**To:** thruster design
**Subject:** New thruster for small underwater vehicles

Our vehicle customers need a compact electric thruster that holds a small inspection vehicle against a current and works down to 300 m. Please design a sealed, ducted propeller thruster, complete with its cable. We plan 1,000 a year.

**Performance**
- 7 kgf (69 N) ahead with the vehicle at rest; at least 4 kgf astern.
- 24 V nominal, 26 V at most, 375 W.
- 300 m depth (30 bar), IP68.

**Fit**
- The vehicle grips the thruster in a split ring clamp, 50 mm bore, 30 mm wide. The clamp must not be able to slide off under thrust.
- No more than 175 mm long and 90 mm across, cable aside.
- No more than 850 g in air, with 1 m of cable.
- The controller stays in the vehicle. It is three-phase and reversible, limits each phase to 17 A, and needs three rotor-position signals at 5 V. The cable ends in bare cores.

**Use**
- Sea and fresh water. Stored on deck between 0 and 60 °C.
- When the vehicle backs into a wall or ledge, up to 200 N acts along the thruster's axis, on the centre of its tail end or on one spot of its outer edge.
- It works among mooring lines and weed. When it runs astern, these must not be pulled onto the propeller.
- Our workshop must be able to open it and renew wearing parts with hand tools.

**Making it**
- The maker is a small precision turning shop. The volume carries two simple dedicated moulds or dies at most, and assembly is by hand at a bench.

Please come back with a layout, the numbers behind it, and a plain statement of what is met, what is missed and what still needs a test.

# The design

**What 69 N costs in watts**

I start with thrust, because it sets the diameter, the speed and the motor. In a duct with a 57.8 mm outlet (2,620 mm²), 69 N at rest needs a jet of √(69 / (1,025 × 0.00262)) = 5.1 m/s, and ideally ½ × 69 × 5.1 = 175 W. At 80% motor efficiency, 375 W leaves 300 W on the shaft, so there is room for real blades.

The envelope would also take a larger propeller in a plain guard ring. With 5 mm a side for the ring, it could be 80 mm across and would ideally need 179 W, so it gains nothing. It would turn slower, and at equal power the torque grows with diameter to the power 5/3, here 1.6 times. The motor would grow with it, and mass is already tight. I choose a 60 mm propeller in a duct that carries part of the thrust.

Direct drive suits that size. A frameless brushless set of 340 rpm/V runs up to about 8,200 rpm on 24 V and gives 0.028 N m per ampere. At 17 A that is 0.48 N m, or 0.44 after 0.04 for seal and oil. The propeller should take 0.35 N m at about 7,700 rpm, which is 282 W on the shaft and 14 A. The rotor is 23 mm across under a 35 mm stack, so 0.35 N m asks for about 12 kPa of shear in the air gap, which is modest.

**Thirty bar at the shaft**

A dry pod is the obvious choice. Its shell would stand the depth: 3 MPa × 25 / 1.5 gives 50 MPa in the barrel's outer wall at its front joint. The rotating seal is the problem. A small lip seal is good for 3 bar, and 30 bar on an 8 mm shaft adds 151 N to the bearings, twice the thrust. A flooded motor needs no seal, but puts salt water round magnets, bearings and sensors.

So I fill the pod with about 28 ml of insulating oil and keep it slightly above sea pressure. A bought rolling diaphragm in the nose has the sea and a spring on one side and the oil on the other. Its mean diameter is 18.5 mm, so it works on 269 mm². The spring gives 5 to 14 N. With up to 2 N of rolling friction either way, the oil stays 0.1 to 0.6 bar above the sea. The 11 mm stroke moves 3 ml. Warming from 20 to 60 °C takes 28 × 40 × 0.0007 = 0.8 ml, and 1.1 ml is available in that direction.

The diaphragm sits 7.2 mm off the shaft axis, so that the cable can leave beside it. An acetal piston and spring seat keep the stainless spring off the aluminium.

**Four shells and a clamp**

Nose dome, bulkhead ring, motor barrel and tail housing are 6061-T6, turned and anodised black. Castings would use up the tooling allowance and still need every seal face turned. The barrel is 50 mm across for 34 mm, and its neighbours are 51 mm, so a 30 mm clamp sits between two 0.5 mm shoulders. The barrel's two joints are M46 × 1 with a 47 mm pilot and two O-rings of 1.5 mm cord. Grooves 1.15 mm deep squeeze these by 23%.

The stator slides into the barrel with 0.04 mm play and gives its heat to the sea through the wall. A key on the ring takes its torque, 0.48 N m / 21 mm = 23 N, and times it to the sensors.

**One line of metal from nut to bearing**

The tail tip is the cap nut, 7.5 mm behind the duct, so a wall hits the shaft first. The locknut, at 1.2 N m, clamps propeller hub, washer, shaft sleeve and the inner rings of two 626 bearings against a collar on the shaft, with 1.2 / (0.2 × 0.004) = 1.5 kN. In the shaft's 3 mm thread relief that is 212 MPa, or √(212² + 3 × 113²) = 289 MPa with half the torque as torsion. Annealed 316 yields at about 205, so the bar must be cold drawn to stand more. A 2 mm pin drives the hub: 0.44 N m across a 5 mm shaft puts 88 N on each side, or 28 MPa of shear.

Ahead thrust and knocks push the outer rings against a plate held by three M2.5 screws. At 0.15 N m these hold about 300 N each, 900 N in all, against 69 N of thrust and 200 N of knock. The third 626 floats in the ring on a wave spring, so the shaft can grow.

The lip seal runs on the sleeve, which is hard chromed and can be renewed without a new shaft. Shaft, sleeve and propeller are 316. The propeller is investment cast: four twisted blades are slow to mill from solid, and the wax tool is one of my two.

**Duct, struts and line**

The duct is moulded in black acetal, my second tool. Its bore tapers at 10 degrees a side. That frees the core, and lets the duct slide on from behind over blade tips turned to the same cone, with a 0.96 mm gap. Six spokes across the outlet, 1.2 mm thick, are meant to keep line and weed off when the thruster sucks from that end. They meet in an open hexagon, in which the nuts turn freely.

Four 7 mm aluminium struts carry the duct from a collar screwed to the tail. The worst knock is 200 N on a screw boss, 39.5 mm out and in line with a strut. That strut takes 50 N directly and 200 × 39.5 / 71.2 = 111 N from the tilt, about 160 N. Over 23.2 mm this bends its 6 mm foot with 175 MPa, under two thirds of yield.

**Eleven cores through oil and resin**

Two 0.75 mm² cores serve each phase, and five of 0.34 mm² serve three Hall latches and their 5 V supply. Stranded wire would lead oil up the cable, so every core ends on a solid contact inside polyurethane resin. A crimped ferrule anchors the jacket.

The latches sit on a board ahead of the rotor, whose magnets overhang the stack by 7 mm to reach them. The ring goes straight onto the dome, clocked by a dowel, and the stator plugs in straight. No wire twists when the threaded shells are closed.

**Building and opening it**

The dome is potted first, then takes compensator, ring, board, stator and barrel. Shaft, rotor, bearings and tail form a second group, which is guided in and screwed shut. The lip seal follows, then oil under vacuum, collar with struts, propeller, nuts and duct.

To renew the seal, I take off duct, nuts, propeller, drive pin, washer and collar. The seal then pulls off over the sleeve.

**Against the brief**

- **7 kgf ahead:** to be tested. I estimate about 70 N, which leaves no margin. The tips run at 24 m/s and may cavitate near the surface.
- **4 kgf astern:** to be tested. The blade sections favour ahead; I expect about 50 N.
- **24 V, 375 W, 17 A:** to be tested. I estimate 14 to 15 A and about 350 W at 24 V, on an assumed propeller torque, so the power has to be measured. At 26 V full speed would take over 400 W, so the controller must cap the speed, which I have yet to ask of you.
- **300 m, IP68:** to be tested, at 45 bar for an hour.
- **Clamp:** met, 50 mm across and 34 mm long for a 30 mm clamp, between 0.5 mm shoulders.
- **Size:** met, 157 mm of 175 long and 79 mm of 90 over the screw bosses.
- **Mass:** missed. I estimate 777 g of parts, 90 g of cable and 24 g of oil, about 890 g or 5% over. At least 41 g, and the weight of the guards and anode named below, must come off before release, first from the steel propeller and the thick aluminium of nose and tail; I still have to work out what their strength and the oil volume allow.
- **Controller and cable:** met, with three position signals and about 1 m of cable with bare ends.
- **0 to 60 °C on deck:** met by the compensator's volume: 0.8 of 1.1 ml up to 60 °C, 0.4 of 1.9 ml down to 0 °C. Oil temperature under load is to be tested.
- **200 N knock:** met on the cap nut, with 900 N of clamping at the bearing plate. On the duct's edge it is to be tested: the worst strut sees 175 MPa, but the acetal rim, which is 1.1 mm thick at the outlet, has to be worked out before release.
- **Line and weed astern:** missed. The guard passes an 18 mm ball, so it stops neither a finger nor a thin rope's end, and the inlet has only the struts across it. Before release the outlet needs closer bars and the inlet a wire guard, so that no finger reaches the blades from either end. How close the bars must stand to stop line and weed has to be tested, and the thrust with them, as it has no margin. The model doesn't have these changes or the mass savings yet: it still has the heavy propeller, nose and tail and the wide-spaced outlet bars, and it has no inlet guard.
- **Workshop repair:** missed for refilling, the rest to be tested. The round shells have no flats, so strap wrenches must break the thread locker; if they slip, the shells need spanner holes. Refilling also needs a vacuum jar, which is no hand tool: that part is missed until I find another way to fill the pod or you agree to the jar.
- **Two tools:** met, with the duct's mould and the propeller's wax tool; the connectors are bought. Bench time for 1,000 a year is still to be worked out.

Three more weak spots stay open. There is no temperature sensor, so the controller must cut the current when the propeller is fouled; whether yours does is a question for you, and if not, the winding needs a sensor. There is no relief valve on the oil; it needs one if the load test passes 75 °C, where the 1.1 ml is used up. Sea water isn't shown to be safe for the metal: there is no anode between stainless and aluminium, and the collar and struts aren't drawn anodised. Both must be put right before release. Even then the anodising must stay whole and the thruster needs rinsing after use.

design.py (build123d, millimetres) builds the pieces and their assembly, and ends with product, the parts list, where each made piece names the folder of its shop programs. Its other words: bodies: what moves as one, the first standing still; joins: how the copies of a body hold; joints: a tree, each at 0 in the pose drawn; cables: drawn only; order: each copy with the way it comes from, and how far; show: about six seconds of the product at work; stands: false if it is held, hung or bolted down; mounted: what a wall, door or bench holds; part_of: the larger machine; in_place: wound, tied or threaded where it sits; carries: the load of its use; yearly: how many are made in a year; spec: the ratings, loads, sizes and flows of such a product; drives: what moves each axis; tools: tool points with their payload. Part 1 of 2:

FILE: design.py
"""Sealed, oil-filled ducted thruster for underwater vehicles: 24 V, 375 W, 7 kgf, 300 m."""
import math

from build123d import *


# Stations: millimetres behind the nose tip. In each coaxial piece z runs aft along the shaft.
length = 157
ring_at, barrel_at, tail_at, collar_at = 19, 28.5, 62.5, 100.5
strut_at, outlet_at = 116.5, 149.5
pod_d, barrel_d, duct_d = 51, 50, 79  # the vehicle's 50 mm ring clamp grips the barrel
edge, lead = 0.2, 0.4  # broken edge, lead-in
pilot_play = 0.04

# The two threaded housing joints, M46 x 1 with a pilot and two O-rings, tightened against their shoulders
joint_pilot_d, joint_thread_d, fine_pitch = 47, 46, 1
joint_seal_zone, joint_len = 6.5, 13
cord, groove_w, groove_depth = 1.5, 2, 1.15
groove_starts = (0.8, 3.7)
relief_w, inner_relief_w = 1.5, 2

# Nose dome
nose_r = 25
dome_rim_r = math.sqrt(nose_r**2 - (nose_r - ring_at) ** 2)
port_d, port_at = 9.2, 13.9
dome_pilot_d, dome_len = 43, 26
dome_screw_r, dome_screw_angles, dome_tap_depth, dome_drill_depth = 17, (88, 120, 240, 272), 6, 7.5
dowel_d, dowel_len, dowel_angle, dowel_play = 2.5, 8, 256, 0.03  # clocks the ring, and the potting jig, to the dome

# Pressure compensator: the sea and a spring of 5 to 14 N behind a piston of 269 mm2 keep the oil 0.1 to 0.6 bar above depth pressure,
# with up to 2 N lost in rolling the diaphragm. Its 11 of stroke give 3 ml. From where it is set at 20 C, 1.1 ml take the 28 ml of oil
# to 75 C, 0.6 ml to -5 C and 300 m, and 1.3 ml are spare
chamber_x, chamber_d, chamber_at, chamber_corner = -7.2, 20, 7.6, 1.5  # off the axis, to let the cable by
spring_seat_at, spring_pocket_d = 5.8, 13.5
vent_d, rinse_d, rinse_r, rinse_holes = 3.4, 2, 3.6, 4  # a depth gauge in the vent reads the oil level; fresh water put in there leaves by the other holes
rim_d, rim_t, rim_recess_d, rim_recess = 23.6, 1.5, 24, 1.2  # the ring's face squeezes the rim by 20%
web_t, fold_r, fold_depth = 0.3, 0.75, 10.8
piston_d = chamber_d - 4 * fold_r
piston_at, piston_len, piston_floor, piston_round, piston_pocket_d = 11.6, 7, 1.2, 1, 13
stem_d, stem_tap_depth, stem_drill_depth = 7, 4.3, 5.1  # an M3 screw through the vent holds the piston for assembly and filling
seat_flange, seat_len, seat_bore = 0.8, 4, 8.5  # the spring's seat keeps its wire off the aluminium
spring_d, spring_wire, spring_coils, spring_free = 12.5, 0.9, 4.5, 24
spring_at = spring_seat_at + seat_flange
spring_len = piston_at + piston_len - piston_floor - spring_at

# Cable. Polyurethane resin fills the port and a pocket that curves round the compensator, and bonds to some 12 of the jacket and its cut end.
# A ferrule, crimped on that end, anchors it in the resin, and the cable bends on resin, clear of the port's edge.
cable_d, core_d, tip_len = 8, 1.5, 3.5
phase_tip_d, hall_tip_d = 1.1, 0.7  # 0.75 and 0.34 mm2
jacket_r, port_floor_r, resin_at, resin_sink = 10.7, 9, 25.5, 0.2
ferrule_d, ferrule_bore, ferrule_len = 8.8, 7.6, 2.5  # as crimped
pocket_r, pocket_w, pocket_span, pocket_at = 18.4, 11, 78, 11
tie_w, tie_head = 2.8, 4

# Two connectors stand in the resin. Every core is soldered to the tail of a solid contact 5 under its surface, so that no strand
# leads oil into the cable. The ring's slots locate them, and the resin lets them give that much
connector_at, connector_w, connector_len, connector_play, tail_pin_len = 22.5, 5.5, 13.5, 0.2, 3
phase_pitch, phase_pin_d, phase_pin_len, phase_socket_h, phase_pin_depth = 4, 2, 10, 12.5, 6
hall_pitch, hall_pin_d, hall_plug_h, hall_shroud, hall_socket_size = 2, 0.5, 10.5, 4, (2.4, 10.4, 4.5)
hall_key_w, hall_lead = 2, 0.3

# Hall board
board_at, board_od, board_id, board_t, board_gap = 34, 39, 20.4, 1.6, 68
board_screw_r, board_screw_angles, board_hole_d = 16.8, (104, 215), 2.2
board_tap_depth, board_drill_depth = 5.2, 6.2
hall_r, hall_angles = 12.6, (255, 195, 135)  # over the middles of three stator slots, 120 electrical degrees apart

# Bulkhead ring
ring_len, ring_arc = barrel_at - ring_at, 42
board_land_d, board_land_h = 31.4, 0.3  # the board lies on a land outside its tracks
ring_floor_at, ring_recess_d, ring_hole_d, oil_way_r = board_at - board_land_h, 39.6, 5, 12  # both oil holes open inside the diaphragm's rim
shaft_room_d, shaft_room_depth = 8, 0.6  # a recess in the bearing's floor clears the shaft's end
dome_gap = 0.2  # the ring stands clear of the dome's shoulder: its inner face alone seats, and sets the squeeze of the diaphragm's rim
slot_r, hall_slot_angle, phase_slot_angle = 13.6, 50, 310
slot_len, slot_w = connector_len + connector_play, connector_w + connector_play
cbore_d, cbore_depth, screw_clearance_d = 5, 2.7, 2.9

# Frameless motor, twelve slots and eight poles
stator_at, stator_d, stator_bore, stack_len = 45, 42, 24, 35
slots, tooth_w, slot_ids, slot_mouth = 12, 3, (26.4, 37.4), 1.4
coil_w, end_turn, busbar_t = 6.8, 4.5, 1.5
rotor_at, rotor_d, rotor_bore, poles = 38, 23, 8, 8
rotor_len = stator_at + stack_len - rotor_at
# The stator slides in the barrel, so that it comes off its socket for the board. A lip on the ring centres it before its pins enter;
# a key takes its torque (22 N) and times it to the sensors; a wave spring holds it against the ring
stator_play, skirt_d, lip_play = 0.04, 44.4, 0.1
keyway_w, keyway_depth, key_play, key_len, key_gap, key_angle = 3, 0.7, 0.1, 5, 5, 180
key_r = stator_d / 2 - keyway_depth + key_play
stator_spring_gap, stator_spring_t, stator_spring_d = 1.5, 0.5, 41.6

# 626 bearings, open, and the lip seal with its seat
bearing_bore, bearing_d, bearing_w, inner_ring_d, bearing_shoulder_d = 6, 19, 6, 10.2, 13
front_bearing_at, rear_bearing_at = 28.5, 88
wave_gap, wave_t, wave_d, wave_bore = 0.85, 0.25, 18.5, 14.5
seal_at, seal_d, seal_w, seal_oversize = 106.5, 15, 5, 0.2  # oil on its lip's side, open sea behind it
plate_d, plate_bore, plate_t, plate_screw_r = 37, 15.5, 2, 14.5
plate_screw_angles, plate_tap_depth, plate_drill_depth = (0, 120, 240), 5.5, 7
pair_proud = 0.25  # the rear pair stands proud of its seat, so that the plate's screws, at 0.15 N m, clamp the narrowest rings too

# Oil port, sunk into the far side of the tail
fill_at, fill_angle, fill_seat_r, fill_seal_t = 92.5, 180, 16.5, 0.5
fill_tap_depth, fill_drill_depth, fill_way_d, fill_way_len = 4.3, 5.1, 2, 5.5

# Tail housing
tail_len, tail_land, tail_arc, tail_end_d = collar_at - tail_at, 3, 76.5, 34
tail_pilot_d, tail_thread_d, tail_pilot_len = 21, 20, 3.5
tail_spigot_len = seal_at + seal_w - collar_at
tail_room_d = 38.4

# Strut collar and struts
collar_d, collar_land = 33, 3
collar_waist_d, collar_waist, collar_len, collar_end_d, collar_bore = 26, (11.5, 20.5), 26, 15, 10  # the bore lets the seal be rinsed
strut_count, strut_clock = 4, -10
strut_d, strut_seat_r, strut_end_r, strut_spot_d = 7, 12.4, 35.6, 8
strut_len = strut_end_r - strut_seat_r
# The struts are of the collar's alloy, and pressed with sealant into blind holes, so that no bare metal is wetted.
foot_d, foot_len, foot_press, foot_hole_depth, foot_hole_lead = 6, 5.8, 0.03, 6.5, 0.25
strut_tap_depth, strut_drill_depth = 7.5, 9

duct_skin_d, inlet_d, outlet_d, outlet_wall = 76, 74, 60, 1.1
duct_front, duct_rear = -6.5, outlet_at - strut_at
inlet_arc, skin_arc, rim_round = 25, 115, 0.4
duct_cone = 10  # degrees a side, inside
boss_d, boss_foot_d, boss_h, boss_round, boss_blend = 7.4, 9.8, 3, 0.4, 1
screw_d, screw_len, screw_head_d, screw_head_h, screw_hole_d, countersink_d = 3, 10, 6, 1.7, 3.4, 6.4
spokes, spoke_t, spoke_front_t, spoke_crest_t, spoke_depth = 6, 1.2, 1.05, 0.6, 3.5
guard_hub_r, window_corner = 7.4, 0.6

# Propeller: right-handed, pitch 0.8 diameters; 0.35 N m turn it at 7,700 rpm, for about 70 N behind the guard
nut_af, nut_h, locknut_h, cap_nut_h = 7, 3.2, 5, 8
hub_d, hub_round, prop_d, blades, prop_clock = 14.4, 0.8, 60, 4, 20
hub_len, hub_bore, prop_pitch = 16, 5, 48
blade_mid, blade_back = 9.8, 0.75  # the back's share of a section's swell
# The blade's sections: distance from the shaft, half width, and thickness along the shaft at the middle, the nose and the tail
blade_rows = [(5, 3.4, 3.6, 2.2, 2.2), (9, 5.9, 2.9, 1.7, 1.7), (13, 8.4, 2.3, 1.2, 1), (17, 10.9, 1.9, 0.8, 0.5), (21, 12.4, 1.6, 0.6, 0.4),
              (24.5, 12, 1.5, 0.6, 0.4), (27.5, 10, 1.4, 0.6, 0.4), (30.5, 5.5, 1.4, 0.6, 0.4)]
prop_at = length - cap_nut_h - locknut_h - hub_len
pin_d, pin_len, pin_z, pin_slot_w, pin_slot_len, pin_slot_depth = 2, 10, 2, 2.1, 11.2, 4  # the hub seats on the washer, never on the pin

# Shaft
shaft_at, shaft_end_at = front_bearing_at - 0.5, 153
journal_d, land_d, rotor_seat_d, shaft_collar_d = 6.005, 5.98, rotor_bore - 0.03, 9.5
prop_seat_d, shaft_thread_d, centre_d = hub_bore - 0.03, 4, 1.5
land_end_at, land_lead, thread_relief = 122, 1.5, 1.2

# The locknut, at 1.2 N m (1.5 kN), clamps hub, washer, sleeve and the rear bearings against the shaft's collar, so that thrust and
washer_bore, washer_d, washer_t = 5.3, 10, 1
sleeve_at = rear_bearing_at + 2 * bearing_w
sleeve_len = prop_at - washer_t - sleeve_at
sleeve_d, sleeve_flange, sleeve_end_bore, sleeve_bore_len = 8, 1.5, 5.1, 24.5
sleeve_lead, sleeve_lead_angle = 2.6, 15
shaft_oring_at, shaft_cord, shaft_groove_w, shaft_groove_d = 119, 1, 1.4, 4.5  # seals the sleeve's bore, squeezed by 25%

tilt, tip_height = 9, 21.2
POD = Pos(0, 0, tip_height) * Rot(0, -tilt, 0) * Location(Plane((0, 0, 0), x_dir=(0, -1, 0), z_dir=(1, 0, 0)))
BASE = (Align.CENTER, Align.CENTER, Align.MIN)
TOP = (Align.CENTER, Align.CENTER, Align.MAX)


def section(points):
    """A half section through (radius, z) points; a third number is the radius of the anticlockwise arc that leads to that point."""
    with BuildSketch(Plane.XZ) as sketch:
        with BuildLine():
            for a, b in zip(points, points[1:] + points[:1]):
                if len(b) == 3:
                    RadiusArc(a[:2], b[:2], -b[2])
                else:
                    Line(a[:2], b[:2])
        make_face()
    return sketch.sketch


def band(z, width, d1, d2):
    """The section of a groove or plain ring between two diameters."""
    return section([(d1 / 2, z), (d2 / 2, z), (d2 / 2, z + width), (d1 / 2, z + width)])


def polar(r, angle, z=0):
    return Rot(0, 0, angle) * Pos(r, 0, z)


def radial(r, angle=0, z=0):
    """A place at radius r whose own z points away from the shaft."""
    return polar(r, angle, z) * Rot(0, 90, 0)


def meridian(angle):
    """The plane through the shaft at that angle; its x is the radius and its y is z."""
    return Plane.XZ.rotated((0, 0, angle))


def wedge(angle, span, r):
    """The corners of a triangle from the shaft out to r, span degrees wide."""
    return [(0, 0), *[tuple(polar(r, angle + side * span / 2).position)[:2] for side in (-1, 1)]]


def drilled(d, depth):
    """The section of a drilled hole that goes down from z = 0, with its 118 degree point."""
    return section([(0, 0), (0, -depth - 0.3 * d), (d / 2, -depth), (d / 2, 0)])


def tapped_hole(d, pitch, tap_depth, drill_depth):
    with BuildPart() as hole:
        revolve(drilled(d - pitch, drill_depth), Axis.Z)
        Cylinder(d / 2, tap_depth, align=TOP)
    return hole.part


def spigot(z, pilot_d, pilot_len, thread_d, total):
    """The outline of a pilot and fine thread, aft from their shoulder at z."""
    pilot_r = (pilot_d - pilot_play) / 2
    return [(pilot_r, z), (pilot_r, z + pilot_len - edge), (pilot_r - edge, z + pilot_len), (thread_d / 2, z + pilot_len),
            (thread_d / 2, z + total - 0.7), (thread_d / 2 - 0.7, z + total)]


def socket(pilot_d, pilot_len, bore_d, depth):
    """The outline that takes a spigot, aft from its mouth at z = 0; bore_d is the diameter of the threaded length."""
    step = pilot_len + 0.5
    return [(pilot_d / 2 + lead, 0), (pilot_d / 2, 2 * lead), (pilot_d / 2, step), (bore_d / 2, step + (pilot_d - bore_d) / 2), (bore_d / 2, depth)]


def oring_grooves(z, pilot_d):
    """Grooves are (z, width, bottom diameter)."""
    return [(z + start, groove_w, pilot_d - 2 * groove_depth) for start in groove_starts]


def joint_grooves(z):
    return oring_grooves(z, joint_pilot_d) + [(z + joint_seal_zone, relief_w, joint_thread_d - 1.4)]


joint_relief = (joint_len, inner_relief_w, joint_thread_d + 0.4)

# ---------------------------------------------------------------- pod shells

dome_outside = [
    (0, 0), (math.sqrt(nose_r**2 - (nose_r - ring_at + edge) ** 2), ring_at - edge, nose_r), (dome_rim_r - edge, ring_at),
    ((dome_pilot_d - pilot_play) / 2, ring_at), ((dome_pilot_d - pilot_play) / 2, dome_len - lead), (dome_pilot_d / 2 - lead, dome_len)]
dome_grooves = oring_grooves(ring_at, dome_pilot_d)
chamber_outline = [(0, spring_seat_at), (spring_pocket_d / 2, spring_seat_at), (spring_pocket_d / 2, chamber_at), (chamber_d / 2 - chamber_corner, chamber_at),
                   (chamber_d / 2, chamber_at + chamber_corner, chamber_corner), (chamber_d / 2, dome_len - rim_recess),
                   (rim_recess_d / 2, dome_len - rim_recess), (rim_recess_d / 2, dome_len), (0, dome_len)]
rinse_angles = [(k + 0.5) * 360 / rinse_holes for k in range(rinse_holes)]
jacket_place, dowel_place = radial(jacket_r, z=port_at), polar(dome_screw_r, dowel_angle, dome_len - dowel_len / 2)


def cable_pocket(top):
    """The curved pocket, up to the station top, and the port that leads into it."""
    with BuildPart() as pocket:
        with BuildSketch(Plane.XY.offset(pocket_at)):
            SlotArc(Edge.make_circle(pocket_r, Plane((chamber_x, 0, 0)), -pocket_span / 2, pocket_span / 2), pocket_w)
        extrude(amount=top - pocket_at)
        with Locations(radial(port_floor_r, z=port_at)):
            Cylinder(port_d / 2, nose_r, align=BASE)
    return pocket.part


def make_nose_dome():
    with BuildPart() as dome:
        revolve(section(dome_outside + [(0, dome_len)]), Axis.Z)
        for z, width, d in dome_grooves:
            revolve(band(z, width, d, pod_d), Axis.Z, mode=Mode.SUBTRACT)
        with Locations((chamber_x, 0, 0)):  # compensator chamber, and its holes to the sea
            add(revolve(section(chamber_outline), Axis.Z, mode=Mode.PRIVATE), mode=Mode.SUBTRACT)
            Cylinder(vent_d / 2, chamber_at, align=BASE, mode=Mode.SUBTRACT)
            with Locations([polar(rinse_r, a) for a in rinse_angles]):
                Cylinder(rinse_d / 2, chamber_at, align=BASE, mode=Mode.SUBTRACT)
        add(cable_pocket(dome_len), mode=Mode.SUBTRACT)
        with Locations(dowel_place):
            Cylinder(dowel_d / 2, dowel_len, align=BASE, mode=Mode.SUBTRACT)
        with Locations([polar(dome_screw_r, a, dome_len) for a in dome_screw_angles]):
            add(tapped_hole(2.5, 0.45, dome_tap_depth, dome_drill_depth), mode=Mode.SUBTRACT)
    return dome.part


ring_floor, ring_face, ring_seat = ring_floor_at - ring_at, dome_len - ring_at, front_bearing_at - wave_gap - ring_at
ring_land, ring_end, lip_r = board_at - ring_at, stator_at - ring_at, (stator_d + lip_play) / 2
lip_end, lip_cone = ring_end + key_len, lip_r + lead - ring_recess_d / 2
ring_outside = [(dome_rim_r - edge, dome_gap), (dome_rim_r + 0.1, dome_gap + edge), (pod_d / 2, ring_len - edge, ring_arc), (pod_d / 2 - edge, ring_len),
                *spigot(ring_len, joint_pilot_d, joint_seal_zone, joint_thread_d, joint_len), (skirt_d / 2, ring_len + joint_len + 0.1),
                (skirt_d / 2, lip_end - edge), (skirt_d / 2 - edge, lip_end)]
ring_front_bore = [(dome_pilot_d / 2 + lead, dome_gap), (dome_pilot_d / 2, dome_gap + 2 * lead), (dome_pilot_d / 2, ring_face), (ring_hole_d / 2, ring_face)]
shaft_room_floor = ring_seat - shaft_room_depth
shaft_room = [(ring_hole_d / 2, shaft_room_floor), (shaft_room_d / 2, shaft_room_floor)]
ring_rear_bore = [(shaft_room_d / 2, ring_seat), (bearing_d / 2, ring_seat), (bearing_d / 2, ring_floor - lead),
                  (bearing_d / 2 + lead, ring_floor), (board_land_d / 2, ring_floor), (board_land_d / 2 + board_land_h, ring_land),
                  (ring_recess_d / 2, ring_land), (ring_recess_d / 2, lip_end - lip_cone), (lip_r + lead, lip_end)]
ring_grooves = joint_grooves(ring_len)


def make_bulkhead_ring():
    with BuildPart() as ring:
        revolve(section(ring_outside + (ring_front_bore + shaft_room + ring_rear_bore)[::-1]), Axis.Z)
        for z, width, d in ring_grooves:
            revolve(band(z, width, d, pod_d), Axis.Z, mode=Mode.SUBTRACT)
        with BuildSketch(Plane.XY.offset(ring_end)):  # the stator's pilot in the lip, with the key left standing between two gaps
            Circle(lip_r)
            with Locations(polar(lip_r, key_angle)):
                Rectangle(key_gap, keyway_w - key_play + 2 * key_gap)
            with Locations(polar(key_r, key_angle)):
                Rectangle(key_gap, keyway_w - key_play, align=(Align.MIN, Align.CENTER), mode=Mode.SUBTRACT)
        extrude(amount=key_len, mode=Mode.SUBTRACT)
        with BuildSketch(Plane.XY.offset(ring_land)):  # seats for the two connectors and the dowel, and a way for oil to the compensator
            with Locations([polar(slot_r, a) for a in (hall_slot_angle, phase_slot_angle)]):
                SlotOverall(slot_len, slot_w, rotation=90)
            with Locations(polar(dome_screw_r, dowel_angle)):
                Circle((dowel_d + dowel_play) / 2)
            with Locations((-oil_way_r, 0)):
                Circle(screw_clearance_d / 2)
        extrude(amount=ring_face - ring_land, mode=Mode.SUBTRACT)
        with Locations([polar(dome_screw_r, a, ring_floor - cbore_depth) for a in dome_screw_angles]):
            Cylinder(cbore_d / 2, cbore_depth + board_land_h, align=BASE, mode=Mode.SUBTRACT)
            Hole(screw_clearance_d / 2, ring_floor - ring_face)
        with Locations([polar(board_screw_r, a, ring_land) for a in board_screw_angles]):
            add(tapped_hole(2, 0.4, board_tap_depth, board_drill_depth), mode=Mode.SUBTRACT)
    return ring.part


barrel_len, stator_z = tail_at - barrel_at, stator_at - barrel_at
barrel_end, barrel_step = stator_z + stack_len + 1, stator_z + key_len + 0.5
barrel_outside = [(barrel_d / 2 - edge, 0), (barrel_d / 2, edge), (barrel_d / 2, barrel_len - edge), (barrel_d / 2 - edge, barrel_len),
                  *spigot(barrel_len, joint_pilot_d, joint_seal_zone, joint_thread_d, joint_len),
                  (skirt_d / 2, barrel_len + joint_len + 0.1), (skirt_d / 2, barrel_end - edge), (skirt_d / 2 - edge, barrel_end)]
stator_seat_r, skirt_r = (stator_d + stator_play) / 2, skirt_d / 2 + edge
barrel_rear_bore = [(stator_seat_r, barrel_step + lead), (stator_seat_r, barrel_end - 2 * lead), (stator_seat_r + lead, barrel_end)]
barrel_grooves = joint_grooves(barrel_len)


def joint_socket(thread_bore, depth):
    """Pilot and thread of a housing joint, and room for the skirt beyond them."""
    thread_end = joint_len + inner_relief_w
    return socket(joint_pilot_d, joint_seal_zone, thread_bore, thread_end) + [(skirt_r, thread_end), (skirt_r, depth)]


def barrel_front_bore(thread_bore=joint_thread_d):
    return joint_socket(thread_bore, barrel_step) + [(stator_seat_r + lead, barrel_step)]


def make_motor_barrel():
    with BuildPart() as barrel:
        revolve(section(barrel_outside + (barrel_front_bore() + barrel_rear_bore)[::-1]), Axis.Z)
        for z, width, d in barrel_grooves:
            revolve(band(z, width, d, pod_d), Axis.Z, mode=Mode.SUBTRACT)
        revolve(band(*joint_relief, stator_d), Axis.Z, mode=Mode.SUBTRACT)
    return barrel.part


tail_floor, tail_end, seal_z = rear_bearing_at + pair_proud - tail_at, tail_len + tail_spigot_len, seal_at - tail_at
tail_outside = [(pod_d / 2 - edge, 0), (pod_d / 2, edge), (pod_d / 2, tail_land), (tail_end_d / 2, tail_len, tail_arc),
                *spigot(tail_len, tail_pilot_d, tail_pilot_len, tail_thread_d, tail_spigot_len)]
tail_rear_bore = [(bearing_shoulder_d / 2, seal_z), (seal_d / 2, seal_z), (seal_d / 2, tail_end - 2 * lead), (seal_d / 2 + lead, tail_end)]
tail_grooves = [(tail_len + tail_pilot_len, relief_w, tail_thread_d - 1.4)]


def tail_front_bore(thread_bore=joint_thread_d):
    spring_seat = stator_at + stack_len + stator_spring_gap - tail_at
    return joint_socket(thread_bore, spring_seat) + [
        (tail_room_d / 2, spring_seat), (tail_room_d / 2, tail_floor), (bearing_d / 2 + lead, tail_floor),
        (bearing_d / 2, tail_floor + lead), (bearing_d / 2, sleeve_at - tail_at), (bearing_shoulder_d / 2, sleeve_at - tail_at)]


def make_tail_housing():
    with BuildPart() as tail:
        revolve(section(tail_outside + (tail_front_bore() + tail_rear_bore)[::-1]), Axis.Z)
        for z, width, d in tail_grooves:
            revolve(band(z, width, d, pod_d), Axis.Z, mode=Mode.SUBTRACT)
        revolve(band(*joint_relief, stator_d), Axis.Z, mode=Mode.SUBTRACT)
        with Locations([polar(plate_screw_r, a, tail_floor) * Rot(180, 0, 0) for a in plate_screw_angles]):
            add(tapped_hole(2.5, 0.45, plate_tap_depth, plate_drill_depth), mode=Mode.SUBTRACT)
        with Locations(radial(fill_seat_r, fill_angle, fill_at - tail_at)):  # oil port
            Cylinder(cbore_d / 2, pod_d / 2, align=BASE, mode=Mode.SUBTRACT)
            add(tapped_hole(2.5, 0.45, fill_tap_depth, fill_drill_depth), mode=Mode.SUBTRACT)
        with Locations(polar(oil_way_r, fill_angle, tail_floor) * Rot(180, 0, 0)):  # and its way into the motor's room
            add(revolve(drilled(fill_way_d, fill_way_len), Axis.Z, mode=Mode.PRIVATE), mode=Mode.SUBTRACT)
    return tail.part


# ---------------------------------------------------------------- collar, struts and duct

strut_z, collar_floor = strut_at - collar_at, tail_spigot_len + 0.1
collar_outside = [(collar_d / 2 - lead, 0), (collar_d / 2, lead), (collar_d / 2, collar_land), (collar_waist_d / 2, collar_waist[0]),
                  (collar_waist_d / 2, collar_waist[1]), (collar_end_d / 2, collar_len)]
collar_rear_bore = [(collar_bore / 2, collar_len - lead), (collar_bore / 2 + lead, collar_len)]
collar_relief = (collar_floor - inner_relief_w, inner_relief_w, tail_thread_d + 0.4)


def collar_front_bore(thread_bore=tail_thread_d):
    return socket(tail_pilot_d, tail_pilot_len, thread_bore, collar_floor) + [(collar_bore / 2, collar_floor)]


def make_strut_collar():
    with BuildPart() as collar:
        revolve(section(collar_outside + (collar_front_bore() + collar_rear_bore)[::-1]), Axis.Z)
        revolve(band(*collar_relief, collar_bore), Axis.Z, mode=Mode.SUBTRACT)
        with Locations([radial(strut_seat_r, k * 360 / strut_count, strut_z) for k in range(strut_count)]):
            Cylinder(strut_spot_d / 2, collar_d / 2, align=BASE, mode=Mode.SUBTRACT)
            CounterSinkHole(foot_d / 2, foot_d / 2 + foot_hole_lead, foot_hole_depth, counter_sink_angle=90)
    return collar.part


foot_r = (foot_d + foot_press) / 2
strut_outside = [(foot_r - 0.2, -foot_len), (foot_r, 0.6 - foot_len), (foot_r, 0), (strut_d / 2, 0), (strut_d / 2, strut_len - lead), (strut_d / 2 - lead, strut_len)]


def make_strut():
    with BuildPart() as strut:
        revolve(section([(0, -foot_len), *strut_outside, (0, strut_len)]), Axis.Z)
        with Locations((0, 0, strut_len)):
            add(tapped_hole(screw_d, 0.5, strut_tap_depth, strut_drill_depth), mode=Mode.SUBTRACT)
    return strut.part


def duct_bore_r(z):
    return outlet_d / 2 - outlet_wall + (duct_rear - z) * math.tan(math.radians(duct_cone))


guard_front, guard_crest = duct_rear - spoke_depth, duct_rear - rim_round
# The guard's sections: z, thickness of the bars, and how far its windows reach into the duct's wall.
guard_levels = [(guard_front, spoke_front_t, 0.05), (guard_crest, spoke_t, 0.05), (duct_rear, spoke_crest_t, rim_round + 0.05)]
boss_places = [radial(duct_d / 2, k * 360 / strut_count) for k in range(strut_count)]


def guard():
    """An open hexagon with a spoke at each corner: a disc with seven drafted windows."""
    to_corner = 1 / math.cos(math.pi / spokes)
    with BuildPart() as disc:
        revolve(section([(0, guard_front), (outlet_d / 2, guard_front), (outlet_d / 2 - rim_round, duct_rear), (0, duct_rear)]), Axis.Z)
        for z, t, _ in guard_levels:
            with BuildSketch(Plane.XY.offset(z)) as window:
                RegularPolygon(guard_hub_r - t / 2 * to_corner, spokes, rotation=90)
                fillet(window.vertices(), window_corner)
        loft(ruled=True, mode=Mode.SUBTRACT)
        for k in range(spokes):
            for z, t, reach in guard_levels:
                with BuildSketch(Plane.XY.offset(z).rotated((0, 0, k * 360 / spokes))) as window:
                    Polygon(*wedge(0, 360 / spokes, duct_d), align=None)
                    offset(amount=-t / 2)
                    Circle(duct_bore_r(z) + reach, mode=Mode.INTERSECT)
                    RegularPolygon(guard_hub_r + t / 2 * to_corner, spokes, rotation=90, mode=Mode.SUBTRACT)
                    fillet(window.vertices(), window_corner)
            loft(ruled=True, mode=Mode.SUBTRACT)
    return disc.part


def duct_as_moulded():
    with BuildPart() as duct:
        revolve(section([(duct_bore_r(duct_front), duct_front), (inlet_d / 2, duct_front), (duct_skin_d / 2, 0, inlet_arc),
                         (outlet_d / 2, duct_rear, skin_arc), (duct_bore_r(duct_rear), duct_rear)]), Axis.Z)
        rims = duct.edges().filter_by(Plane.XY).group_by(Axis.Z)
        fillet(rims[0] + rims[-1], rim_round)
        # screw bosses
        with Locations(boss_places):
            Cone(boss_foot_d / 2, boss_d / 2, boss_h, align=TOP)
        fillet([e for e in duct.edges().filter_by(GeomType.CIRCLE) if abs(e.radius - boss_d / 2) < 0.01], boss_round)
        fillet(duct.edges().filter_by(GeomType.BSPLINE), boss_blend)
        # seats for the struts' ends, open toward the inlet
        for k in range(strut_count):
            with BuildSketch(radial(strut_end_r, k * 360 / strut_count)):
                SlotCenterPoint((-duct_front / 2, 0), (0, 0), strut_d + 0.2)
            extrude(amount=-3, mode=Mode.SUBTRACT)
        add(guard())
    return duct.part


def make_duct():
    with BuildPart() as duct:
        add(duct_as_moulded())
        with Locations(boss_places):
            CounterSinkHole(screw_hole_d / 2, countersink_d / 2, duct_d / 2 - strut_end_r, counter_sink_angle=90)
    return duct.part


# ---------------------------------------------------------------- propeller and shaft

def blade_height(angle):
    return blade_mid + prop_pitch * angle / 360


def tip_r(z):
    """The tips are turned to a cone, 0.96 inside the duct's."""
    return prop_d / 2 + (blade_mid - z) * math.tan(math.radians(duct_cone))


def foil(x, half, thick, nose_t, tail_t, least):
    """A blade's section: a cambered lens on the helicoid, with a round nose and a thin round tail. least: stock on its back makes it so thick."""
    def at_chord(y, rise):
        return y, blade_height(math.degrees(math.atan2(y, x))) + rise

    nose, tail, swell = nose_t / 2, tail_t / 2, thick - (nose_t + tail_t) / 2
    nose_stock, tail_stock = [max(0, least * math.hypot(1, prop_pitch / math.tau / math.hypot(x, half)) - t) for t in (nose_t, tail_t)]
    chord, back, face = [], [], []
    for u in (k / 8 for k in range(9)):
        core, lens, stock = nose + u * (tail - nose), swell * 4 * u * (1 - u), (nose_stock + u * (tail_stock - nose_stock)) * (2 * u - 1) ** 2
        chord.append(nose - half + u * (2 * half - nose - tail))
        back.append(at_chord(chord[-1], -core - blade_back * lens - stock))
        face.append(at_chord(chord[-1], core + (1 - blade_back) * lens))
    with BuildSketch(Plane.YZ.offset(x)) as sketch:
        with BuildLine():
            Spline(back)
            Spline(face)
            for end, r, stock, side in ((0, nose, nose_stock, -1), (-1, tail, tail_stock, 1)):
                rim = [at_chord(chord[end] + side * r * reach, rise) for reach, rise in ((0.8, -(r + stock) / 2), (1, 0), (0.8, r / 2))]
                Spline(back[end], *rim, face[end])
        make_face()
    return sketch.sketch


def blade(least=0):
    """Before its tip is turned."""
    with BuildPart() as one:
        loft([foil(*row, least) for row in blade_rows])
    return one.part


def make_propeller():
    with BuildPart() as propeller:
        Cylinder(hub_d / 2, hub_len, align=BASE, rotation=(0, 0, 180 / blades))
        fillet(propeller.edges().sort_by(Axis.Z)[-1], hub_round)
        with PolarLocations(0, blades):
            add(blade())
        Cone(tip_r(0), tip_r(hub_len), hub_len, align=BASE, rotation=(0, 0, 180 / blades), mode=Mode.INTERSECT)
        Hole(hub_bore / 2)
        with BuildSketch():  # its closed ends keep the drive pin in
            SlotOverall(pin_slot_len, pin_slot_w)
        extrude(amount=pin_slot_depth, mode=Mode.SUBTRACT)
    return propeller.part


def on_shaft(station):
    return station - shaft_at


thread_at, shoulder_at = prop_at + hub_len - 2, front_bearing_at + bearing_w
shaft_front = [(journal_d / 2 - lead, 0), (journal_d / 2, lead), (journal_d / 2, on_shaft(shoulder_at)), (rotor_seat_d / 2 - lead, on_shaft(shoulder_at)),
               (rotor_seat_d / 2, on_shaft(shoulder_at) + 1), (rotor_seat_d / 2, on_shaft(rotor_at + rotor_len)), (shaft_collar_d / 2, on_shaft(rotor_at + rotor_len))]
shaft_rear = [(shaft_collar_d / 2, on_shaft(rear_bearing_at)), (journal_d / 2, on_shaft(rear_bearing_at)), (journal_d / 2, on_shaft(sleeve_at)),
              (land_d / 2, on_shaft(sleeve_at)), (land_d / 2, on_shaft(land_end_at)), (prop_seat_d / 2, on_shaft(land_end_at) + land_lead),
              (prop_seat_d / 2, on_shaft(thread_at) - edge), (prop_seat_d / 2 - edge, on_shaft(thread_at)), (shaft_thread_d / 2, on_shaft(thread_at)),
              (shaft_thread_d / 2, on_shaft(shaft_end_at) - 0.5), (shaft_thread_d / 2 - 0.5, on_shaft(shaft_end_at))]
shaft_grooves = [(on_shaft(shaft_oring_at), shaft_groove_w, shaft_groove_d), (on_shaft(thread_at), thread_relief, shaft_thread_d - 1)]


def make_shaft():
    with BuildPart() as shaft:
        revolve(section([(0, 0), *shaft_front, *shaft_rear, (0, on_shaft(shaft_end_at))]), Axis.Z)
        for z, width, d in shaft_grooves:
            revolve(band(z, width, d, pod_d), Axis.Z, mode=Mode.SUBTRACT)
        with Locations(radial(0, z=on_shaft(prop_at) + pin_z)):
            Cylinder(pin_d / 2, shaft_collar_d, mode=Mode.SUBTRACT)
    return shaft.part


# ---------------------------------------------------------------- small made pieces

plate_holes = [(screw_clearance_d, r, a + step) for a in plate_screw_angles for r, step in ((plate_screw_r, 0), (oil_way_r, fill_angle))]  # screws, and oil between them


def make_bearing_plate():
    with BuildPart() as plate:
        with BuildSketch():
            Circle(plate_d / 2)
            Circle(plate_bore / 2, mode=Mode.SUBTRACT)
            for d, r, angle in plate_holes:
                with Locations(polar(r, angle)):
                    Circle(d / 2, mode=Mode.SUBTRACT)
        extrude(amount=plate_t)
    return plate.part


def chamfered(d, height, cut=edge):
    return [(d / 2 - cut, 0), (d / 2, cut), (d / 2, height - cut), (d / 2 - cut, height)]


def countersunk(d, height, cut=edge):
    return [(d / 2 + cut, 0), (d / 2, cut), (d / 2, height - cut), (d / 2 + cut, height)]


sleeve_end_r = sleeve_d / 2 - sleeve_lead * math.tan(math.radians(sleeve_lead_angle))
sleeve_outside = [(shaft_collar_d / 2 - edge, 0), (shaft_collar_d / 2, edge), (shaft_collar_d / 2, sleeve_flange), (sleeve_d / 2, sleeve_flange),
                  (sleeve_d / 2, sleeve_len - sleeve_lead), (sleeve_end_r, sleeve_len)]
sleeve_inside = [(bearing_bore / 2 + lead, 0), (bearing_bore / 2, 2 * lead), (bearing_bore / 2, sleeve_bore_len),
                 (sleeve_end_bore / 2, sleeve_bore_len + 0.3 * (bearing_bore - sleeve_end_bore)), (sleeve_end_bore / 2, sleeve_len)]
seat_r, seat_spigot_r = spring_pocket_d / 2 - 0.1, spring_d / 2 - spring_wire - 0.1
seat_outside = [(seat_r - edge, 0), (seat_r, edge), (seat_r, seat_flange), (seat_spigot_r, seat_flange), (seat_spigot_r, seat_len - edge), (seat_spigot_r - edge, seat_len)]
seat_inside = [(seat_bore / 2, 0), (seat_bore / 2, seat_len)]
piston_outside = [(piston_d / 2 - edge, 0), (piston_d / 2, edge), (piston_d / 2, piston_len - piston_round), (piston_d / 2 - piston_round, piston_len, piston_round)]


def make_shaft_sleeve():
    with BuildPart() as sleeve:
        revolve(section(sleeve_outside + sleeve_inside[::-1]), Axis.Z)
    return sleeve.part


def make_spring_seat():
    with BuildPart() as seat:
        revolve(section(seat_outside + seat_inside[::-1]), Axis.Z)
    return seat.part


def make_piston():
    with BuildPart() as piston:
        revolve(section([(0, 0), *piston_outside, (0, piston_len)]), Axis.Z)
        revolve(band(0, piston_len - piston_floor, stem_d, piston_pocket_d), Axis.Z, mode=Mode.SUBTRACT)
        with Locations(Rot(180, 0, 0)):
            add(tapped_hole(3, 0.5, stem_tap_depth, stem_drill_depth), mode=Mode.SUBTRACT)
    return piston.part


def make_spring():
    with BuildPart() as spring:
        revolve(band(0, spring_len, spring_d - 2 * spring_wire, spring_d), Axis.Z)
    return spring.part


def make_hall_board():
    with BuildPart() as board:
        with BuildSketch():
            Circle(board_od / 2)
            Circle(board_id / 2, mode=Mode.SUBTRACT)
            Polygon(*wedge(phase_slot_angle, board_gap, board_od), align=None, mode=Mode.SUBTRACT)  # room for the phase socket
            with Locations([polar(board_screw_r, a) for a in board_screw_angles]):
                Circle(board_hole_d / 2, mode=Mode.SUBTRACT)
        extrude(amount=board_t)
    return board.part


# ---------------------------------------------------------------- bought pieces

def make_diaphragm():
    """It folds between chamber and piston; z = 0 is the face of its rim on the oil side."""
    crown_z, wall_r, piston_r, inner_fold_r = piston_at + piston_len - dome_len, chamber_d / 2, piston_d / 2, fold_r - web_t
    sea_side = [(0, crown_z), (piston_r - piston_round, crown_z), (piston_r, crown_z - piston_round, -piston_round), (piston_r, -fold_depth),
                (wall_r - fold_r, -fold_depth - fold_r, fold_r), (wall_r, -fold_depth, fold_r), (wall_r, -rim_t), (rim_d / 2, -rim_t)]
    oil_side = [(rim_d / 2, 0), (wall_r - web_t + 0.5, 0), (wall_r - web_t, -0.5, 0.5), (wall_r - web_t, -fold_depth),
                (wall_r - fold_r, -fold_depth - inner_fold_r, -inner_fold_r), (piston_r + web_t, -fold_depth, -inner_fold_r),
                (piston_r + web_t, crown_z - piston_round), (piston_r - piston_round, crown_z + web_t, piston_round + web_t), (0, crown_z + web_t)]
    with BuildPart() as diaphragm:
        revolve(section(sea_side + oil_side), Axis.Z)
    return diaphragm.part


def make_stator_core():
    with BuildPart() as core:
        with BuildSketch() as room:
            Circle(slot_ids[1] / 2)
            Circle(slot_ids[0] / 2, mode=Mode.SUBTRACT)
            with PolarLocations(stator_bore / 2, slots, 180 / slots):
                Rectangle(3, slot_mouth)
            with PolarLocations(sum(slot_ids) / 4, slots):
                Rectangle(8, tooth_w, mode=Mode.SUBTRACT)
        revolve(section(chamfered(stator_d, stack_len, lead) + [(stator_bore / 2, stack_len), (stator_bore / 2, 0)]), Axis.Z)
        extrude(room.sketch, stack_len, mode=Mode.SUBTRACT)
        with Locations(polar(stator_d / 2, key_angle)):  # keyway, behind a tooth
            Box(2 * keyway_depth, keyway_w, stack_len, align=BASE, mode=Mode.SUBTRACT)
    return core.part


phase_poles, hall_poles = [k * phase_pitch for k in (-1, 0, 1)], [k * hall_pitch for k in (-2, -1, 0, 1, 2)]


def make_stator_winding():
    """Twelve coils, the ring that links them, and three terminal pins."""
    with BuildPart() as winding:
        for k in range(slots):
            with BuildSketch(radial(slot_ids[0] / 2 + 0.1, k * 360 / slots, stack_len / 2)):
                SlotOverall(stack_len + 2 * (end_turn - 1), coil_w)
                Rectangle(stack_len, tooth_w, mode=Mode.SUBTRACT)
            extrude(amount=(slot_ids[1] - slot_ids[0]) / 2 - 0.6)
        revolve(band(-end_turn, busbar_t, stator_bore + 1, slot_ids[1] + 0.6), Axis.Z)
        with Locations([polar(slot_r, phase_slot_angle, -end_turn) * Pos(0, y) for y in phase_poles]):
            Cylinder(phase_pin_d / 2, phase_pin_len, align=TOP)
    return winding.part


def make_rotor():
    with BuildPart() as rotor:
        revolve(section(chamfered(rotor_d, rotor_len, lead) + countersunk(rotor_bore, rotor_len, lead)[::-1]), Axis.Z)
        with PolarLocations(rotor_d / 2, poles):  # gaps between the magnets
            Box(4, 0.8, rotor_len, align=BASE, mode=Mode.SUBTRACT)
    return rotor.part


def ball_track(play):
    """Where the balls, drawn as part of the outer ring, run in the inner one."""
    r = inner_ring_d / 2 + play
    return [(r, 0), (r, bearing_w / 2 - 0.9), (r - 0.3, bearing_w / 2 - 0.6), (r - 0.3, bearing_w / 2 + 0.6), (r, bearing_w / 2 + 0.9), (r, bearing_w)]


def make_bearing_inner_ring():
    with BuildPart() as ring:
        revolve(section(ball_track(0) + countersunk(bearing_bore, bearing_w, 0.3)[::-1]), Axis.Z)
    return ring.part


def make_bearing_outer_ring():
    with BuildPart() as ring:
        revolve(section(chamfered(bearing_d, bearing_w, 0.3) + ball_track(0.02)[::-1]), Axis.Z)
    return ring.part


def make_lip_seal():
    """The open side, with the lip, faces -z."""
    r = sleeve_d / 2 - 0.1
    with BuildPart() as seal:
        revolve(section(chamfered(seal_d + seal_oversize, seal_w, 0.3) + [(r + 0.6, seal_w), (r + 0.6, 2.6), (r, 1.8), (r, 1.4), (r + 0.6, 0.9), (r + 1.6, 0.9),
                                                         (r + 1.6, seal_w - 1.5), (seal_d / 2 - 1.2, seal_w - 1.5), (seal_d / 2 - 1.2, 0)]), Axis.Z)
    return seal.part


def make_oring(outside_d, cord_d=cord):
    with BuildPart() as ring:
        Torus((outside_d - cord_d) / 2, cord_d / 2)
    return ring.part


def make_wave_spring(bore, d, t, gap, waves):
    """Drawn 0.1 higher than the gap that it presses in."""
    rise, steps = (gap + 0.1 - t) / 2, 4 * waves
    with BuildPart() as spring:
        for first in (0, steps):
            for k in range(first, first + steps + 1):
                with BuildSketch(meridian(k * 180 / steps)):
                    with Locations(((d + bore) / 4, gap / 2 + rise * math.cos(math.radians(45 * k)))):
                        Rectangle((d - bore) / 2, t)
            loft()
    return spring.part


def make_pin(d, pin_length):
    with BuildPart() as pin:
        revolve(section([(0, 0), *chamfered(d, pin_length, d / 10), (0, pin_length)]), Axis.Z)
    return pin.part


def hex_nut():
    with BuildPart() as nut:
        with BuildSketch():
            RegularPolygon(nut_af / 2, 6, major_radius=False)
        extrude(amount=nut_h)
        revolve(section([(0, 0), (nut_af / 2, 0), (nut_af / 2 + 1, 0.75), (nut_af / 2 + 1, nut_h - 0.75), (nut_af / 2, nut_h), (0, nut_h)]), Axis.Z, mode=Mode.INTERSECT)
    return nut.part


def make_locknut():
    with BuildPart() as nut:
        add(hex_nut())
        revolve(section([(0, nut_h), (3.3, nut_h), (3.3, locknut_h - 0.5), (2.8, locknut_h, 0.5), (0, locknut_h)]), Axis.Z)
        Hole(shaft_thread_d / 2)
    return nut.part


def make_cap_nut():
    with BuildPart() as nut:
        add(hex_nut())
        revolve(section([(0, nut_h), (3.25, nut_h), (3.25, cap_nut_h - 3.25), (0, cap_nut_h, 3.25)]), Axis.Z)
        Cylinder(shaft_thread_d / 2, 4.8, align=BASE, mode=Mode.SUBTRACT)
    return nut.part


def socket_screw(d, shank, head, key, key_depth):
    """head: its outline from the shank to the top."""
    top = head[-1][1]
    with BuildPart() as screw:
        revolve(section([(0, -shank), (d / 2 - 0.3, -shank), (d / 2, 0.3 - shank), *head, (0, top)]), Axis.Z)
        with BuildSketch(Plane.XY.offset(top)):
            RegularPolygon(key / 2, 6, major_radius=False)
        extrude(amount=-key_depth, mode=Mode.SUBTRACT)
    return screw.part


def make_cap_screw(shank):
    return socket_screw(2.5, shank, [(1.25, 0), (2.25, 0), (2.25, 2.25), (2.05, 2.5)], 2, 1.4)


def make_plate_screw():
    return socket_screw(2.5, 6, [(1.25, 0), (2.35, 0), (2.35, 0.3), (1.1, 1.4, 2.5)], 1.5, 0.9)


def make_duct_screw():
    return socket_screw(screw_d, screw_len, [(screw_d / 2, -screw_head_h), (screw_head_d / 2, -edge), (screw_head_d / 2, 0)], 2, 1.2)


def make_board_screw():
    with BuildPart() as screw:
        revolve(section([(0, -6), (0.75, -6), (1, -5.75), (1, 0), (2, 0), (2, 0.7), (1.1, 1.6, 1), (0, 1.6)]), Axis.Z)
        with Locations([Pos(0, 0, 1.6) * Rot(0, 0, a) for a in (0, 90)]):
            Box(2, 0.5, 0.9, align=TOP, mode=Mode.SUBTRACT)
    return screw.part


def make_washer(bore, d, t):
    with BuildPart() as washer:
        revolve(band(0, t, bore, d), Axis.Z)
    return washer.part


def connector_body(height, poles, tail_d):
    """An oval insulator on z = 0, with the solder tails of its solid contacts below."""
    with BuildPart() as body:
        with BuildSketch():
            SlotOverall(connector_len, connector_w, rotation=90)
        extrude(amount=height)
        chamfer(body.edges().group_by(Axis.Z)[-1], lead)
        with Locations([(0, y) for y in poles]):
            Cylinder(tail_d / 2, tail_pin_len, align=TOP)
    return body.part


def make_phase_socket():
    with BuildPart() as body:
        add(connector_body(phase_socket_h, phase_poles, phase_pin_d))
        with Locations([(0, y, phase_socket_h) for y in phase_poles]):
            CounterSinkHole(phase_pin_d / 2, phase_pin_d / 2 + 0.5, phase_pin_depth, counter_sink_angle=90)
    return body.part


def make_hall_plug():
    """Its shroud has a lead-in and a keyway, and guides the board's socket before the pins meet it."""
    w, l = [size + connector_play for size in hall_socket_size[:2]]
    with BuildPart() as body:
        add(connector_body(hall_plug_h, hall_poles, 2 * hall_pin_d))
        with Locations((0, 0, hall_plug_h)):
            Box(w, l, hall_shroud, align=TOP, mode=Mode.SUBTRACT)
        chamfer(body.faces().sort_by(Axis.Z)[-1].inner_wires()[0].edges(), hall_lead)
        with Locations((connector_w / 2, 0, hall_plug_h)):
            Box(connector_w - w, hall_key_w + connector_play, hall_shroud, align=TOP, mode=Mode.SUBTRACT)
        with Locations([(0, y, hall_plug_h - hall_shroud) for y in hall_poles]):
            Cylinder(hall_pin_d / 2, hall_shroud - 0.8, align=BASE)
    return body.part


def make_hall_socket():
    """It hangs under the board from z = 0, and has a key on one long wall."""
    w, l, h = hall_socket_size
    with BuildPart() as body:
        Box(w, l, h, align=TOP)
        chamfer(body.edges().group_by(Axis.Z)[0], hall_lead)
        with Locations((w / 2, 0, 0)):
            Box(hall_key_w, hall_key_w, h, align=TOP)
        with Locations([Pos(0, y, -h) * Rot(180, 0, 0) for y in hall_poles]):
            CounterSinkHole(hall_pin_d / 2, hall_pin_d / 2 + hall_lead, h - 1, counter_sink_angle=90)
    return body.part


# Eleven cores, nine round two: (radius, angle) in the jacket. Five serve the Hall board, six the phases.
core_lay = [(2.4, 30), (2.4, 70), (0.8, 90), (2.4, 110), (2.4, 150), (2.4, 190), (2.4, 230), (0.8, 270), (2.4, 270), (2.4, 310), (2.4, 350)]
hall_plug_place, phase_socket_place = polar(slot_r, hall_slot_angle, connector_at), polar(slot_r, phase_slot_angle, connector_at)


def make_potting():
    """It fills pocket and port, round the jacket, its ferrule, the cores and the feet of both connectors."""
    with BuildPart() as potting:
        add(cable_pocket(resin_at))
        revolve(section([(0, resin_sink), (nose_r - resin_sink, nose_r, nose_r - resin_sink), (nose_r - resin_sink, dome_len), (0, dome_len)]), Axis.Z, mode=Mode.INTERSECT)
        with Locations(jacket_place):
            Cylinder(cable_d / 2, nose_r, align=BASE, mode=Mode.SUBTRACT)
            Cylinder(ferrule_d / 2, ferrule_len, align=BASE, mode=Mode.SUBTRACT)
        for place, connector in ((phase_socket_place, make_phase_socket()), (hall_plug_place, make_hall_plug())):
            with Locations(place):
                add(connector, mode=Mode.SUBTRACT)
    return potting.part


# ---------------------------------------------------------------- assembly

def at(station, angle=0):
    return POD * Pos(0, 0, station) * Rot(0, 0, angle)


def point(x, y, station):
    return tuple((POD * Pos(x, y, station)).position)


def way(x, y, z):
    return tuple((Vector(point(x, y, z)) - POD.position).normalized())

FLIP = Rot(180, 0, 0)
strut_angles = [strut_clock + k * 360 / strut_count for k in range(strut_count)]
bearing_stations = [front_bearing_at, rear_bearing_at, rear_bearing_at + bearing_w]
oring_steps = [start + groove_w / 2 for start in groove_starts]
fill_place = radial(fill_seat_r, fill_angle, fill_at)

if __name__ == "__main__":
    strut, duct_screw, dome_screw, plate_screw, board_screw = make_strut(), make_duct_screw(), make_cap_screw(10), make_plate_screw(), make_board_screw()
    inner_ring, outer_ring = make_bearing_inner_ring(), make_bearing_outer_ring()
    dome_oring, housing_oring = make_oring(dome_pilot_d), make_oring(joint_pilot_d)
    assembly = Compound(children=[
        at(0) * make_nose_dome(),  # Nose dome-1
        at(ring_at) * make_bulkhead_ring(),  # Bulkhead ring-1
        at(barrel_at) * make_motor_barrel(),  # Motor barrel-1
        at(tail_at) * make_tail_housing(),  # Tail housing-1
        at(collar_at, strut_clock) * make_strut_collar(),  # Strut collar-1
        *[POD * radial(strut_seat_r, a, strut_at) * strut for a in strut_angles],  # Strut
        at(strut_at, strut_clock) * make_duct(),  # Duct-1
        *[POD * radial(duct_d / 2, a, strut_at) * duct_screw for a in strut_angles],  # Duct screw
        POD * Pos(chamber_x, 0, spring_seat_at) * make_spring_seat(),  # Spring seat-1
        POD * Pos(chamber_x, 0, spring_at) * make_spring(),  # Compensator spring-1
        POD * Pos(chamber_x, 0, piston_at) * make_piston(),  # Piston-1
        POD * Pos(chamber_x, 0, dome_len) * make_diaphragm(),  # Diaphragm-1
        POD * jacket_place * make_washer(ferrule_bore, ferrule_d, ferrule_len),  # Cable ferrule-1
        at(0) * make_potting(),  # Potting-1
        POD * dowel_place * make_pin(dowel_d, dowel_len),  # Dome dowel-1
        *[at(ring_at + step) * dome_oring for step in oring_steps],  # Dome O-ring
        *[at(seam + step) * housing_oring for seam in (barrel_at, tail_at) for step in oring_steps],  # Housing O-ring
        *[POD * polar(dome_screw_r, a, ring_floor_at - cbore_depth) * dome_screw for a in dome_screw_angles],  # Dome screw
        POD * phase_socket_place * make_phase_socket(),  # Phase socket-1
        at(board_at) * make_hall_board(),  # Hall board-1
        POD * polar(slot_r, hall_slot_angle, board_at) * make_hall_socket(),  # Hall socket-1
        POD * hall_plug_place * make_hall_plug(),  # Hall plug-1
        *[POD * polar(board_screw_r, a, board_at + board_t) * board_screw for a in board_screw_angles],  # Board screw
        at(front_bearing_at - wave_gap) * make_wave_spring(wave_bore, wave_d, wave_t, wave_gap, 3),  # Bearing spring-1
        at(stator_at) * make_stator_core(),  # Stator core-1
        at(stator_at) * make_stator_winding(),  # Stator winding-1
        at(stator_at + stack_len, 45) * make_wave_spring(tail_room_d, stator_spring_d, stator_spring_t, stator_spring_gap, 4),  # Stator spring-1
        at(rotor_at) * make_rotor(),  # Rotor-1
        at(shaft_at, prop_clock) * make_shaft(),  # Shaft-1
        *[at(station) * inner_ring for station in bearing_stations],  # Bearing inner ring
        *[at(station) * outer_ring for station in bearing_stations],  # Bearing outer ring
        at(shaft_oring_at + shaft_groove_w / 2) * make_oring(shaft_groove_d + 2 * shaft_cord, shaft_cord),  # Shaft O-ring-1
        at(sleeve_at) * make_shaft_sleeve(),  # Shaft sleeve-1
        at(rear_bearing_at - plate_t) * make_bearing_plate(),  # Bearing plate-1
        *[POD * polar(plate_screw_r, a, rear_bearing_at - plate_t) * FLIP * plate_screw for a in plate_screw_angles],  # Plate screw
        at(seal_at) * make_lip_seal(),  # Lip seal-1
        POD * fill_place * make_washer(2.5, cbore_d - 0.2, fill_seal_t),  # Fill seal-1
        POD * fill_place * Pos(0, 0, fill_seal_t) * make_cap_screw(4),  # Fill screw-1
        at(prop_at - washer_t) * make_washer(washer_bore, washer_d, washer_t),  # Thrust washer-1
        POD * radial(-pin_len / 2, prop_clock, prop_at + pin_z) * make_pin(pin_d, pin_len),  # Drive pin-1
        at(prop_at, prop_clock) * make_propeller(),  # Propeller-1
        at(prop_at + hub_len, prop_clock) * make_locknut(),  # Locknut-1
        at(length - cap_nut_h, prop_clock) * make_cap_nut(),  # Cap nut-1
    ])

# ---------------------------------------------------------------- cable

AFT, FORE, PORT = way(0, 0, 1), way(0, 0, -1), way(1, 0, 0)
tie_places = [Location((23, -88, 16), (-83, -1, 74)), Location((110, -117, 13), (90, -53, -161))]
tie_strands = [(0, 0), (cable_d, 0), (0, cable_d)]  # centres of the three turns that a packing tie holds


def tied(tie, strand):
    return (tie_places[tie] * Pos(*tie_strands[strand])).position


# From the ferrule twice round the coil to the free end.
coil = [Vector(p) for p in (
    point(jacket_r, 0, port_at), point(nose_r - 1, 0, port_at), (12.5, -46.5, 22), (12.5, -67, 18.5), tied(0, 2), (21, -109.5, 8.5),
    (38, -130, 4.5), (62, -138.5, 4.2), (89.5, -133, 4.2), tied(1, 2), (125, -98.5, 6), (129, -67, 4.2), (116, -43, 4.2), (87, -31.5, 4.2), (57, -37, 4.5),
    (34, -57.5, 6), tied(0, 1), (36.5, -111.5, 5.5), (62, -123, 4.2), (88.5, -120.5, 6.5), tied(1, 1), (122, -93, 12.5), (127, -63.5, 15), (113.5, -37.5, 15),
    (84.5, -27, 15), (54, -36, 15), (31.5, -59, 16), tied(0, 0), (35, -115, 14), (61.5, -127, 14.5), (87.5, -126, 14.5), tied(1, 0), (128.5, -105, 15.5),
    (142.5, -86, 19), (151.5, -65, 23))]
legs = [(b - a).normalized() for a, b in zip(coil, coil[1:])]
coil_ways = [legs[0], legs[0], *[(a + b).normalized() for a, b in zip(legs[1:], legs[2:])], legs[-1]]
free_end = Plane(coil[-1], x_dir=legs[-1].cross(Vector(0, 0, 1)), z_dir=legs[-1])
core_twist = -70  # how far the lay has turned at the free end
core_fan = [(6, -4, 18), (5, -1, 16), (3, -3, 22), (3, 3, 21), (5, 3, 15), (-1, 1, 21), (-5, -2, 20), (1, -4, 24), (-3, -6, 16), (1, -9, 16), (5, -8, 21)]
YELLOW = "#f5ec1e"
core_colours = ["black", YELLOW, YELLOW, YELLOW, "red"] + [YELLOW] * 6
core_tips = [hall_tip_d] * len(hall_poles) + [phase_tip_d] * 2 * len(phase_poles)
core_ends = ([hall_plug_place * Pos(0, y, 1 - tail_pin_len) for y in hall_poles]
             + [phase_socket_place * Pos(0, y, rise - tail_pin_len) for y in phase_poles for rise in (2.2, 0.7)])
core_bend = 4.6


def wire(d, finish, *stops):
    return {"d": d, "finish": finish, "through": [["pod", tuple(p), tuple(Vector(w).normalized())] for p, w in stops]}


def inner_core(lay, end, colour):
    """From the jacket round one bend in the potting, and straight on to its solder tail."""
    start, end, inward = (jacket_place * polar(*lay)).position, end.position, Vector(-1, 0, 0)
    aside = Vector(0, end.Y - start.Y, end.Z - start.Z).normalized()
    centre = start + aside * core_bend
    reach = end - centre
    turn = math.atan2(reach.dot(inward), -reach.dot(aside)) % math.tau - math.acos(core_bend / reach.length)
    stops = [(centre + (inward * math.sin(a) - aside * math.cos(a)) * core_bend, inward * math.cos(a) + aside * math.sin(a)) for a in (turn * k / 4 for k in range(5))]
    return wire(core_d, colour + " plastic", *[(point(*p), way(*w)) for p, w in [*stops, (end, stops[-1][1])]])


def outer_core(lay, fan, colour, tip_d):
    """A core at the free end, and its stripped and tinned tip."""
    start, end = (free_end * Rot(0, 0, core_twist) * polar(*lay)).position, (free_end * Pos(*fan)).position
    out = (end - start).normalized()
    return [wire(core_d, colour + " plastic", (start, out + free_end.z_dir), (end, out)), wire(tip_d, "tin", (end, out), (end + out * tip_len, out))]


def packing_tie(place, head_at):
    """A nylon tie drawn tight round the three turns, and its ratchet head at one of the loop's stops."""
    turns = [(1, -15), (1, 45), (2, 45), (2, 112), (2, 180), (0, 180), (0, 270), (1, 270), (1, -15)]
    loop = [Plane(place * Pos(*tie_strands[k]) * polar(cable_d / 2 - 0.3, a)) for k, a in turns]
    head = [(loop[head_at].from_local_coords((reach, 0)), loop[head_at].x_dir) for reach in (0.5, tie_head)]
    return [wire(tie_w, "white nylon", *[(p.origin, p.y_dir) for p in loop]), wire(tie_head, "white nylon", *head)]


def made(folder, material, finish):
    return {"folder": folder, "material": material, "finish": finish}


def put(*copies, way, travel):
    return {"put": list(copies), "from": way, "travel": travel}


def numbered(name, count):
    return [f"{name}-{k + 1}" for k in range(count)]


def outward(angle):
    return way(math.cos(math.radians(angle)), math.sin(math.radians(angle)), 0)


ALUMINIUM, STAINLESS, ACETAL, BLACK = "aluminium 6061-T6", "stainless steel 316", "acetal (POM)", "satin black anodised"
A4 = {"material": STAINLESS, "finish": "stainless steel"}
WAVE = {"material": "stainless spring steel 301", "finish": "stainless steel", "flexible": True}
MOTOR = "frameless brushless motor 42 x 35, 12 slots, 8 poles, 24 V 17 A 375 W, 340 rpm/V"

product = {
    "name": "Ducted underwater thruster, 24 V, 7 kgf",
    "yearly": 1000,
    "part_of": "underwater vehicle",
    "stands": False,
    "mounted": ["Motor barrel-1"],
    "pieces": {
        "Nose dome": made("nose_dome", ALUMINIUM, BLACK),
        "Bulkhead ring": made("bulkhead_ring", ALUMINIUM, BLACK),
        "Motor barrel": made("motor_barrel", ALUMINIUM, BLACK),
        "Tail housing": made("tail_housing", ALUMINIUM, BLACK),
        "Strut collar": made("strut_collar", ALUMINIUM, "aluminium"),
        "Strut": made("strut", ALUMINIUM, "aluminium"),
        "Duct": made("duct", ACETAL, "glossy black plastic"),
        "Propeller": made("propeller", STAINLESS, "polished stainless steel"),
        "Shaft": made("shaft", STAINLESS, "stainless steel"),
        "Bearing plate": made("bearing_plate", "stainless steel 304", "stainless steel"),
        "Shaft sleeve": made("shaft_sleeve", STAINLESS, "chrome"),
        "Piston": made("piston", ACETAL, "white plastic"),
        "Spring seat": made("spring_seat", ACETAL, "black plastic"),
        "Compensator spring": made("compensator_spring", STAINLESS, "stainless steel"),
        "Hall board": made("hall_board", "FR4", "green plastic"),
        "Stator core": {"bought": MOTOR, "material": "electrical steel M270-35A", "finish": "steel", "grams": 150},
        "Stator winding": {"bought": MOTOR, "material": "copper", "finish": "copper", "grams": 80},
        "Rotor": {"bought": MOTOR, "finish": "nickel", "grams": 110},
        "Bearing inner ring": {"bought": "BEARING 626"},
        "Bearing outer ring": {"bought": "BEARING 626"},
        "Bearing spring": {"bought": "wave spring washer 14.5 x 18.5 x 0.25, free height 1.4", **WAVE, "grams": 0.2},
        "Stator spring": {"bought": "wave spring washer 38.4 x 41.6 x 0.5, free height 2.5, 70 N at 1.5", **WAVE, "grams": 0.8},
        "Diaphragm": {"bought": "rolling diaphragm 20 x 17, top hat, 0.3 NBR on polyester fabric, beaded rim", "material": "rubber NBR", "finish": "black rubber", "grams": 0.7},
        "Cable ferrule": {"bought": "stainless crimp ferrule for 8 mm cable, 2.5 long", **A4, "grams": 0.3},
        "Lip seal": {"bought": "rotary shaft lip seal 8 x 15 x 5, pressure type 3 bar, FKM, stainless garter spring", "material": "rubber FKM", "finish": "brown rubber", "grams": 1.3},
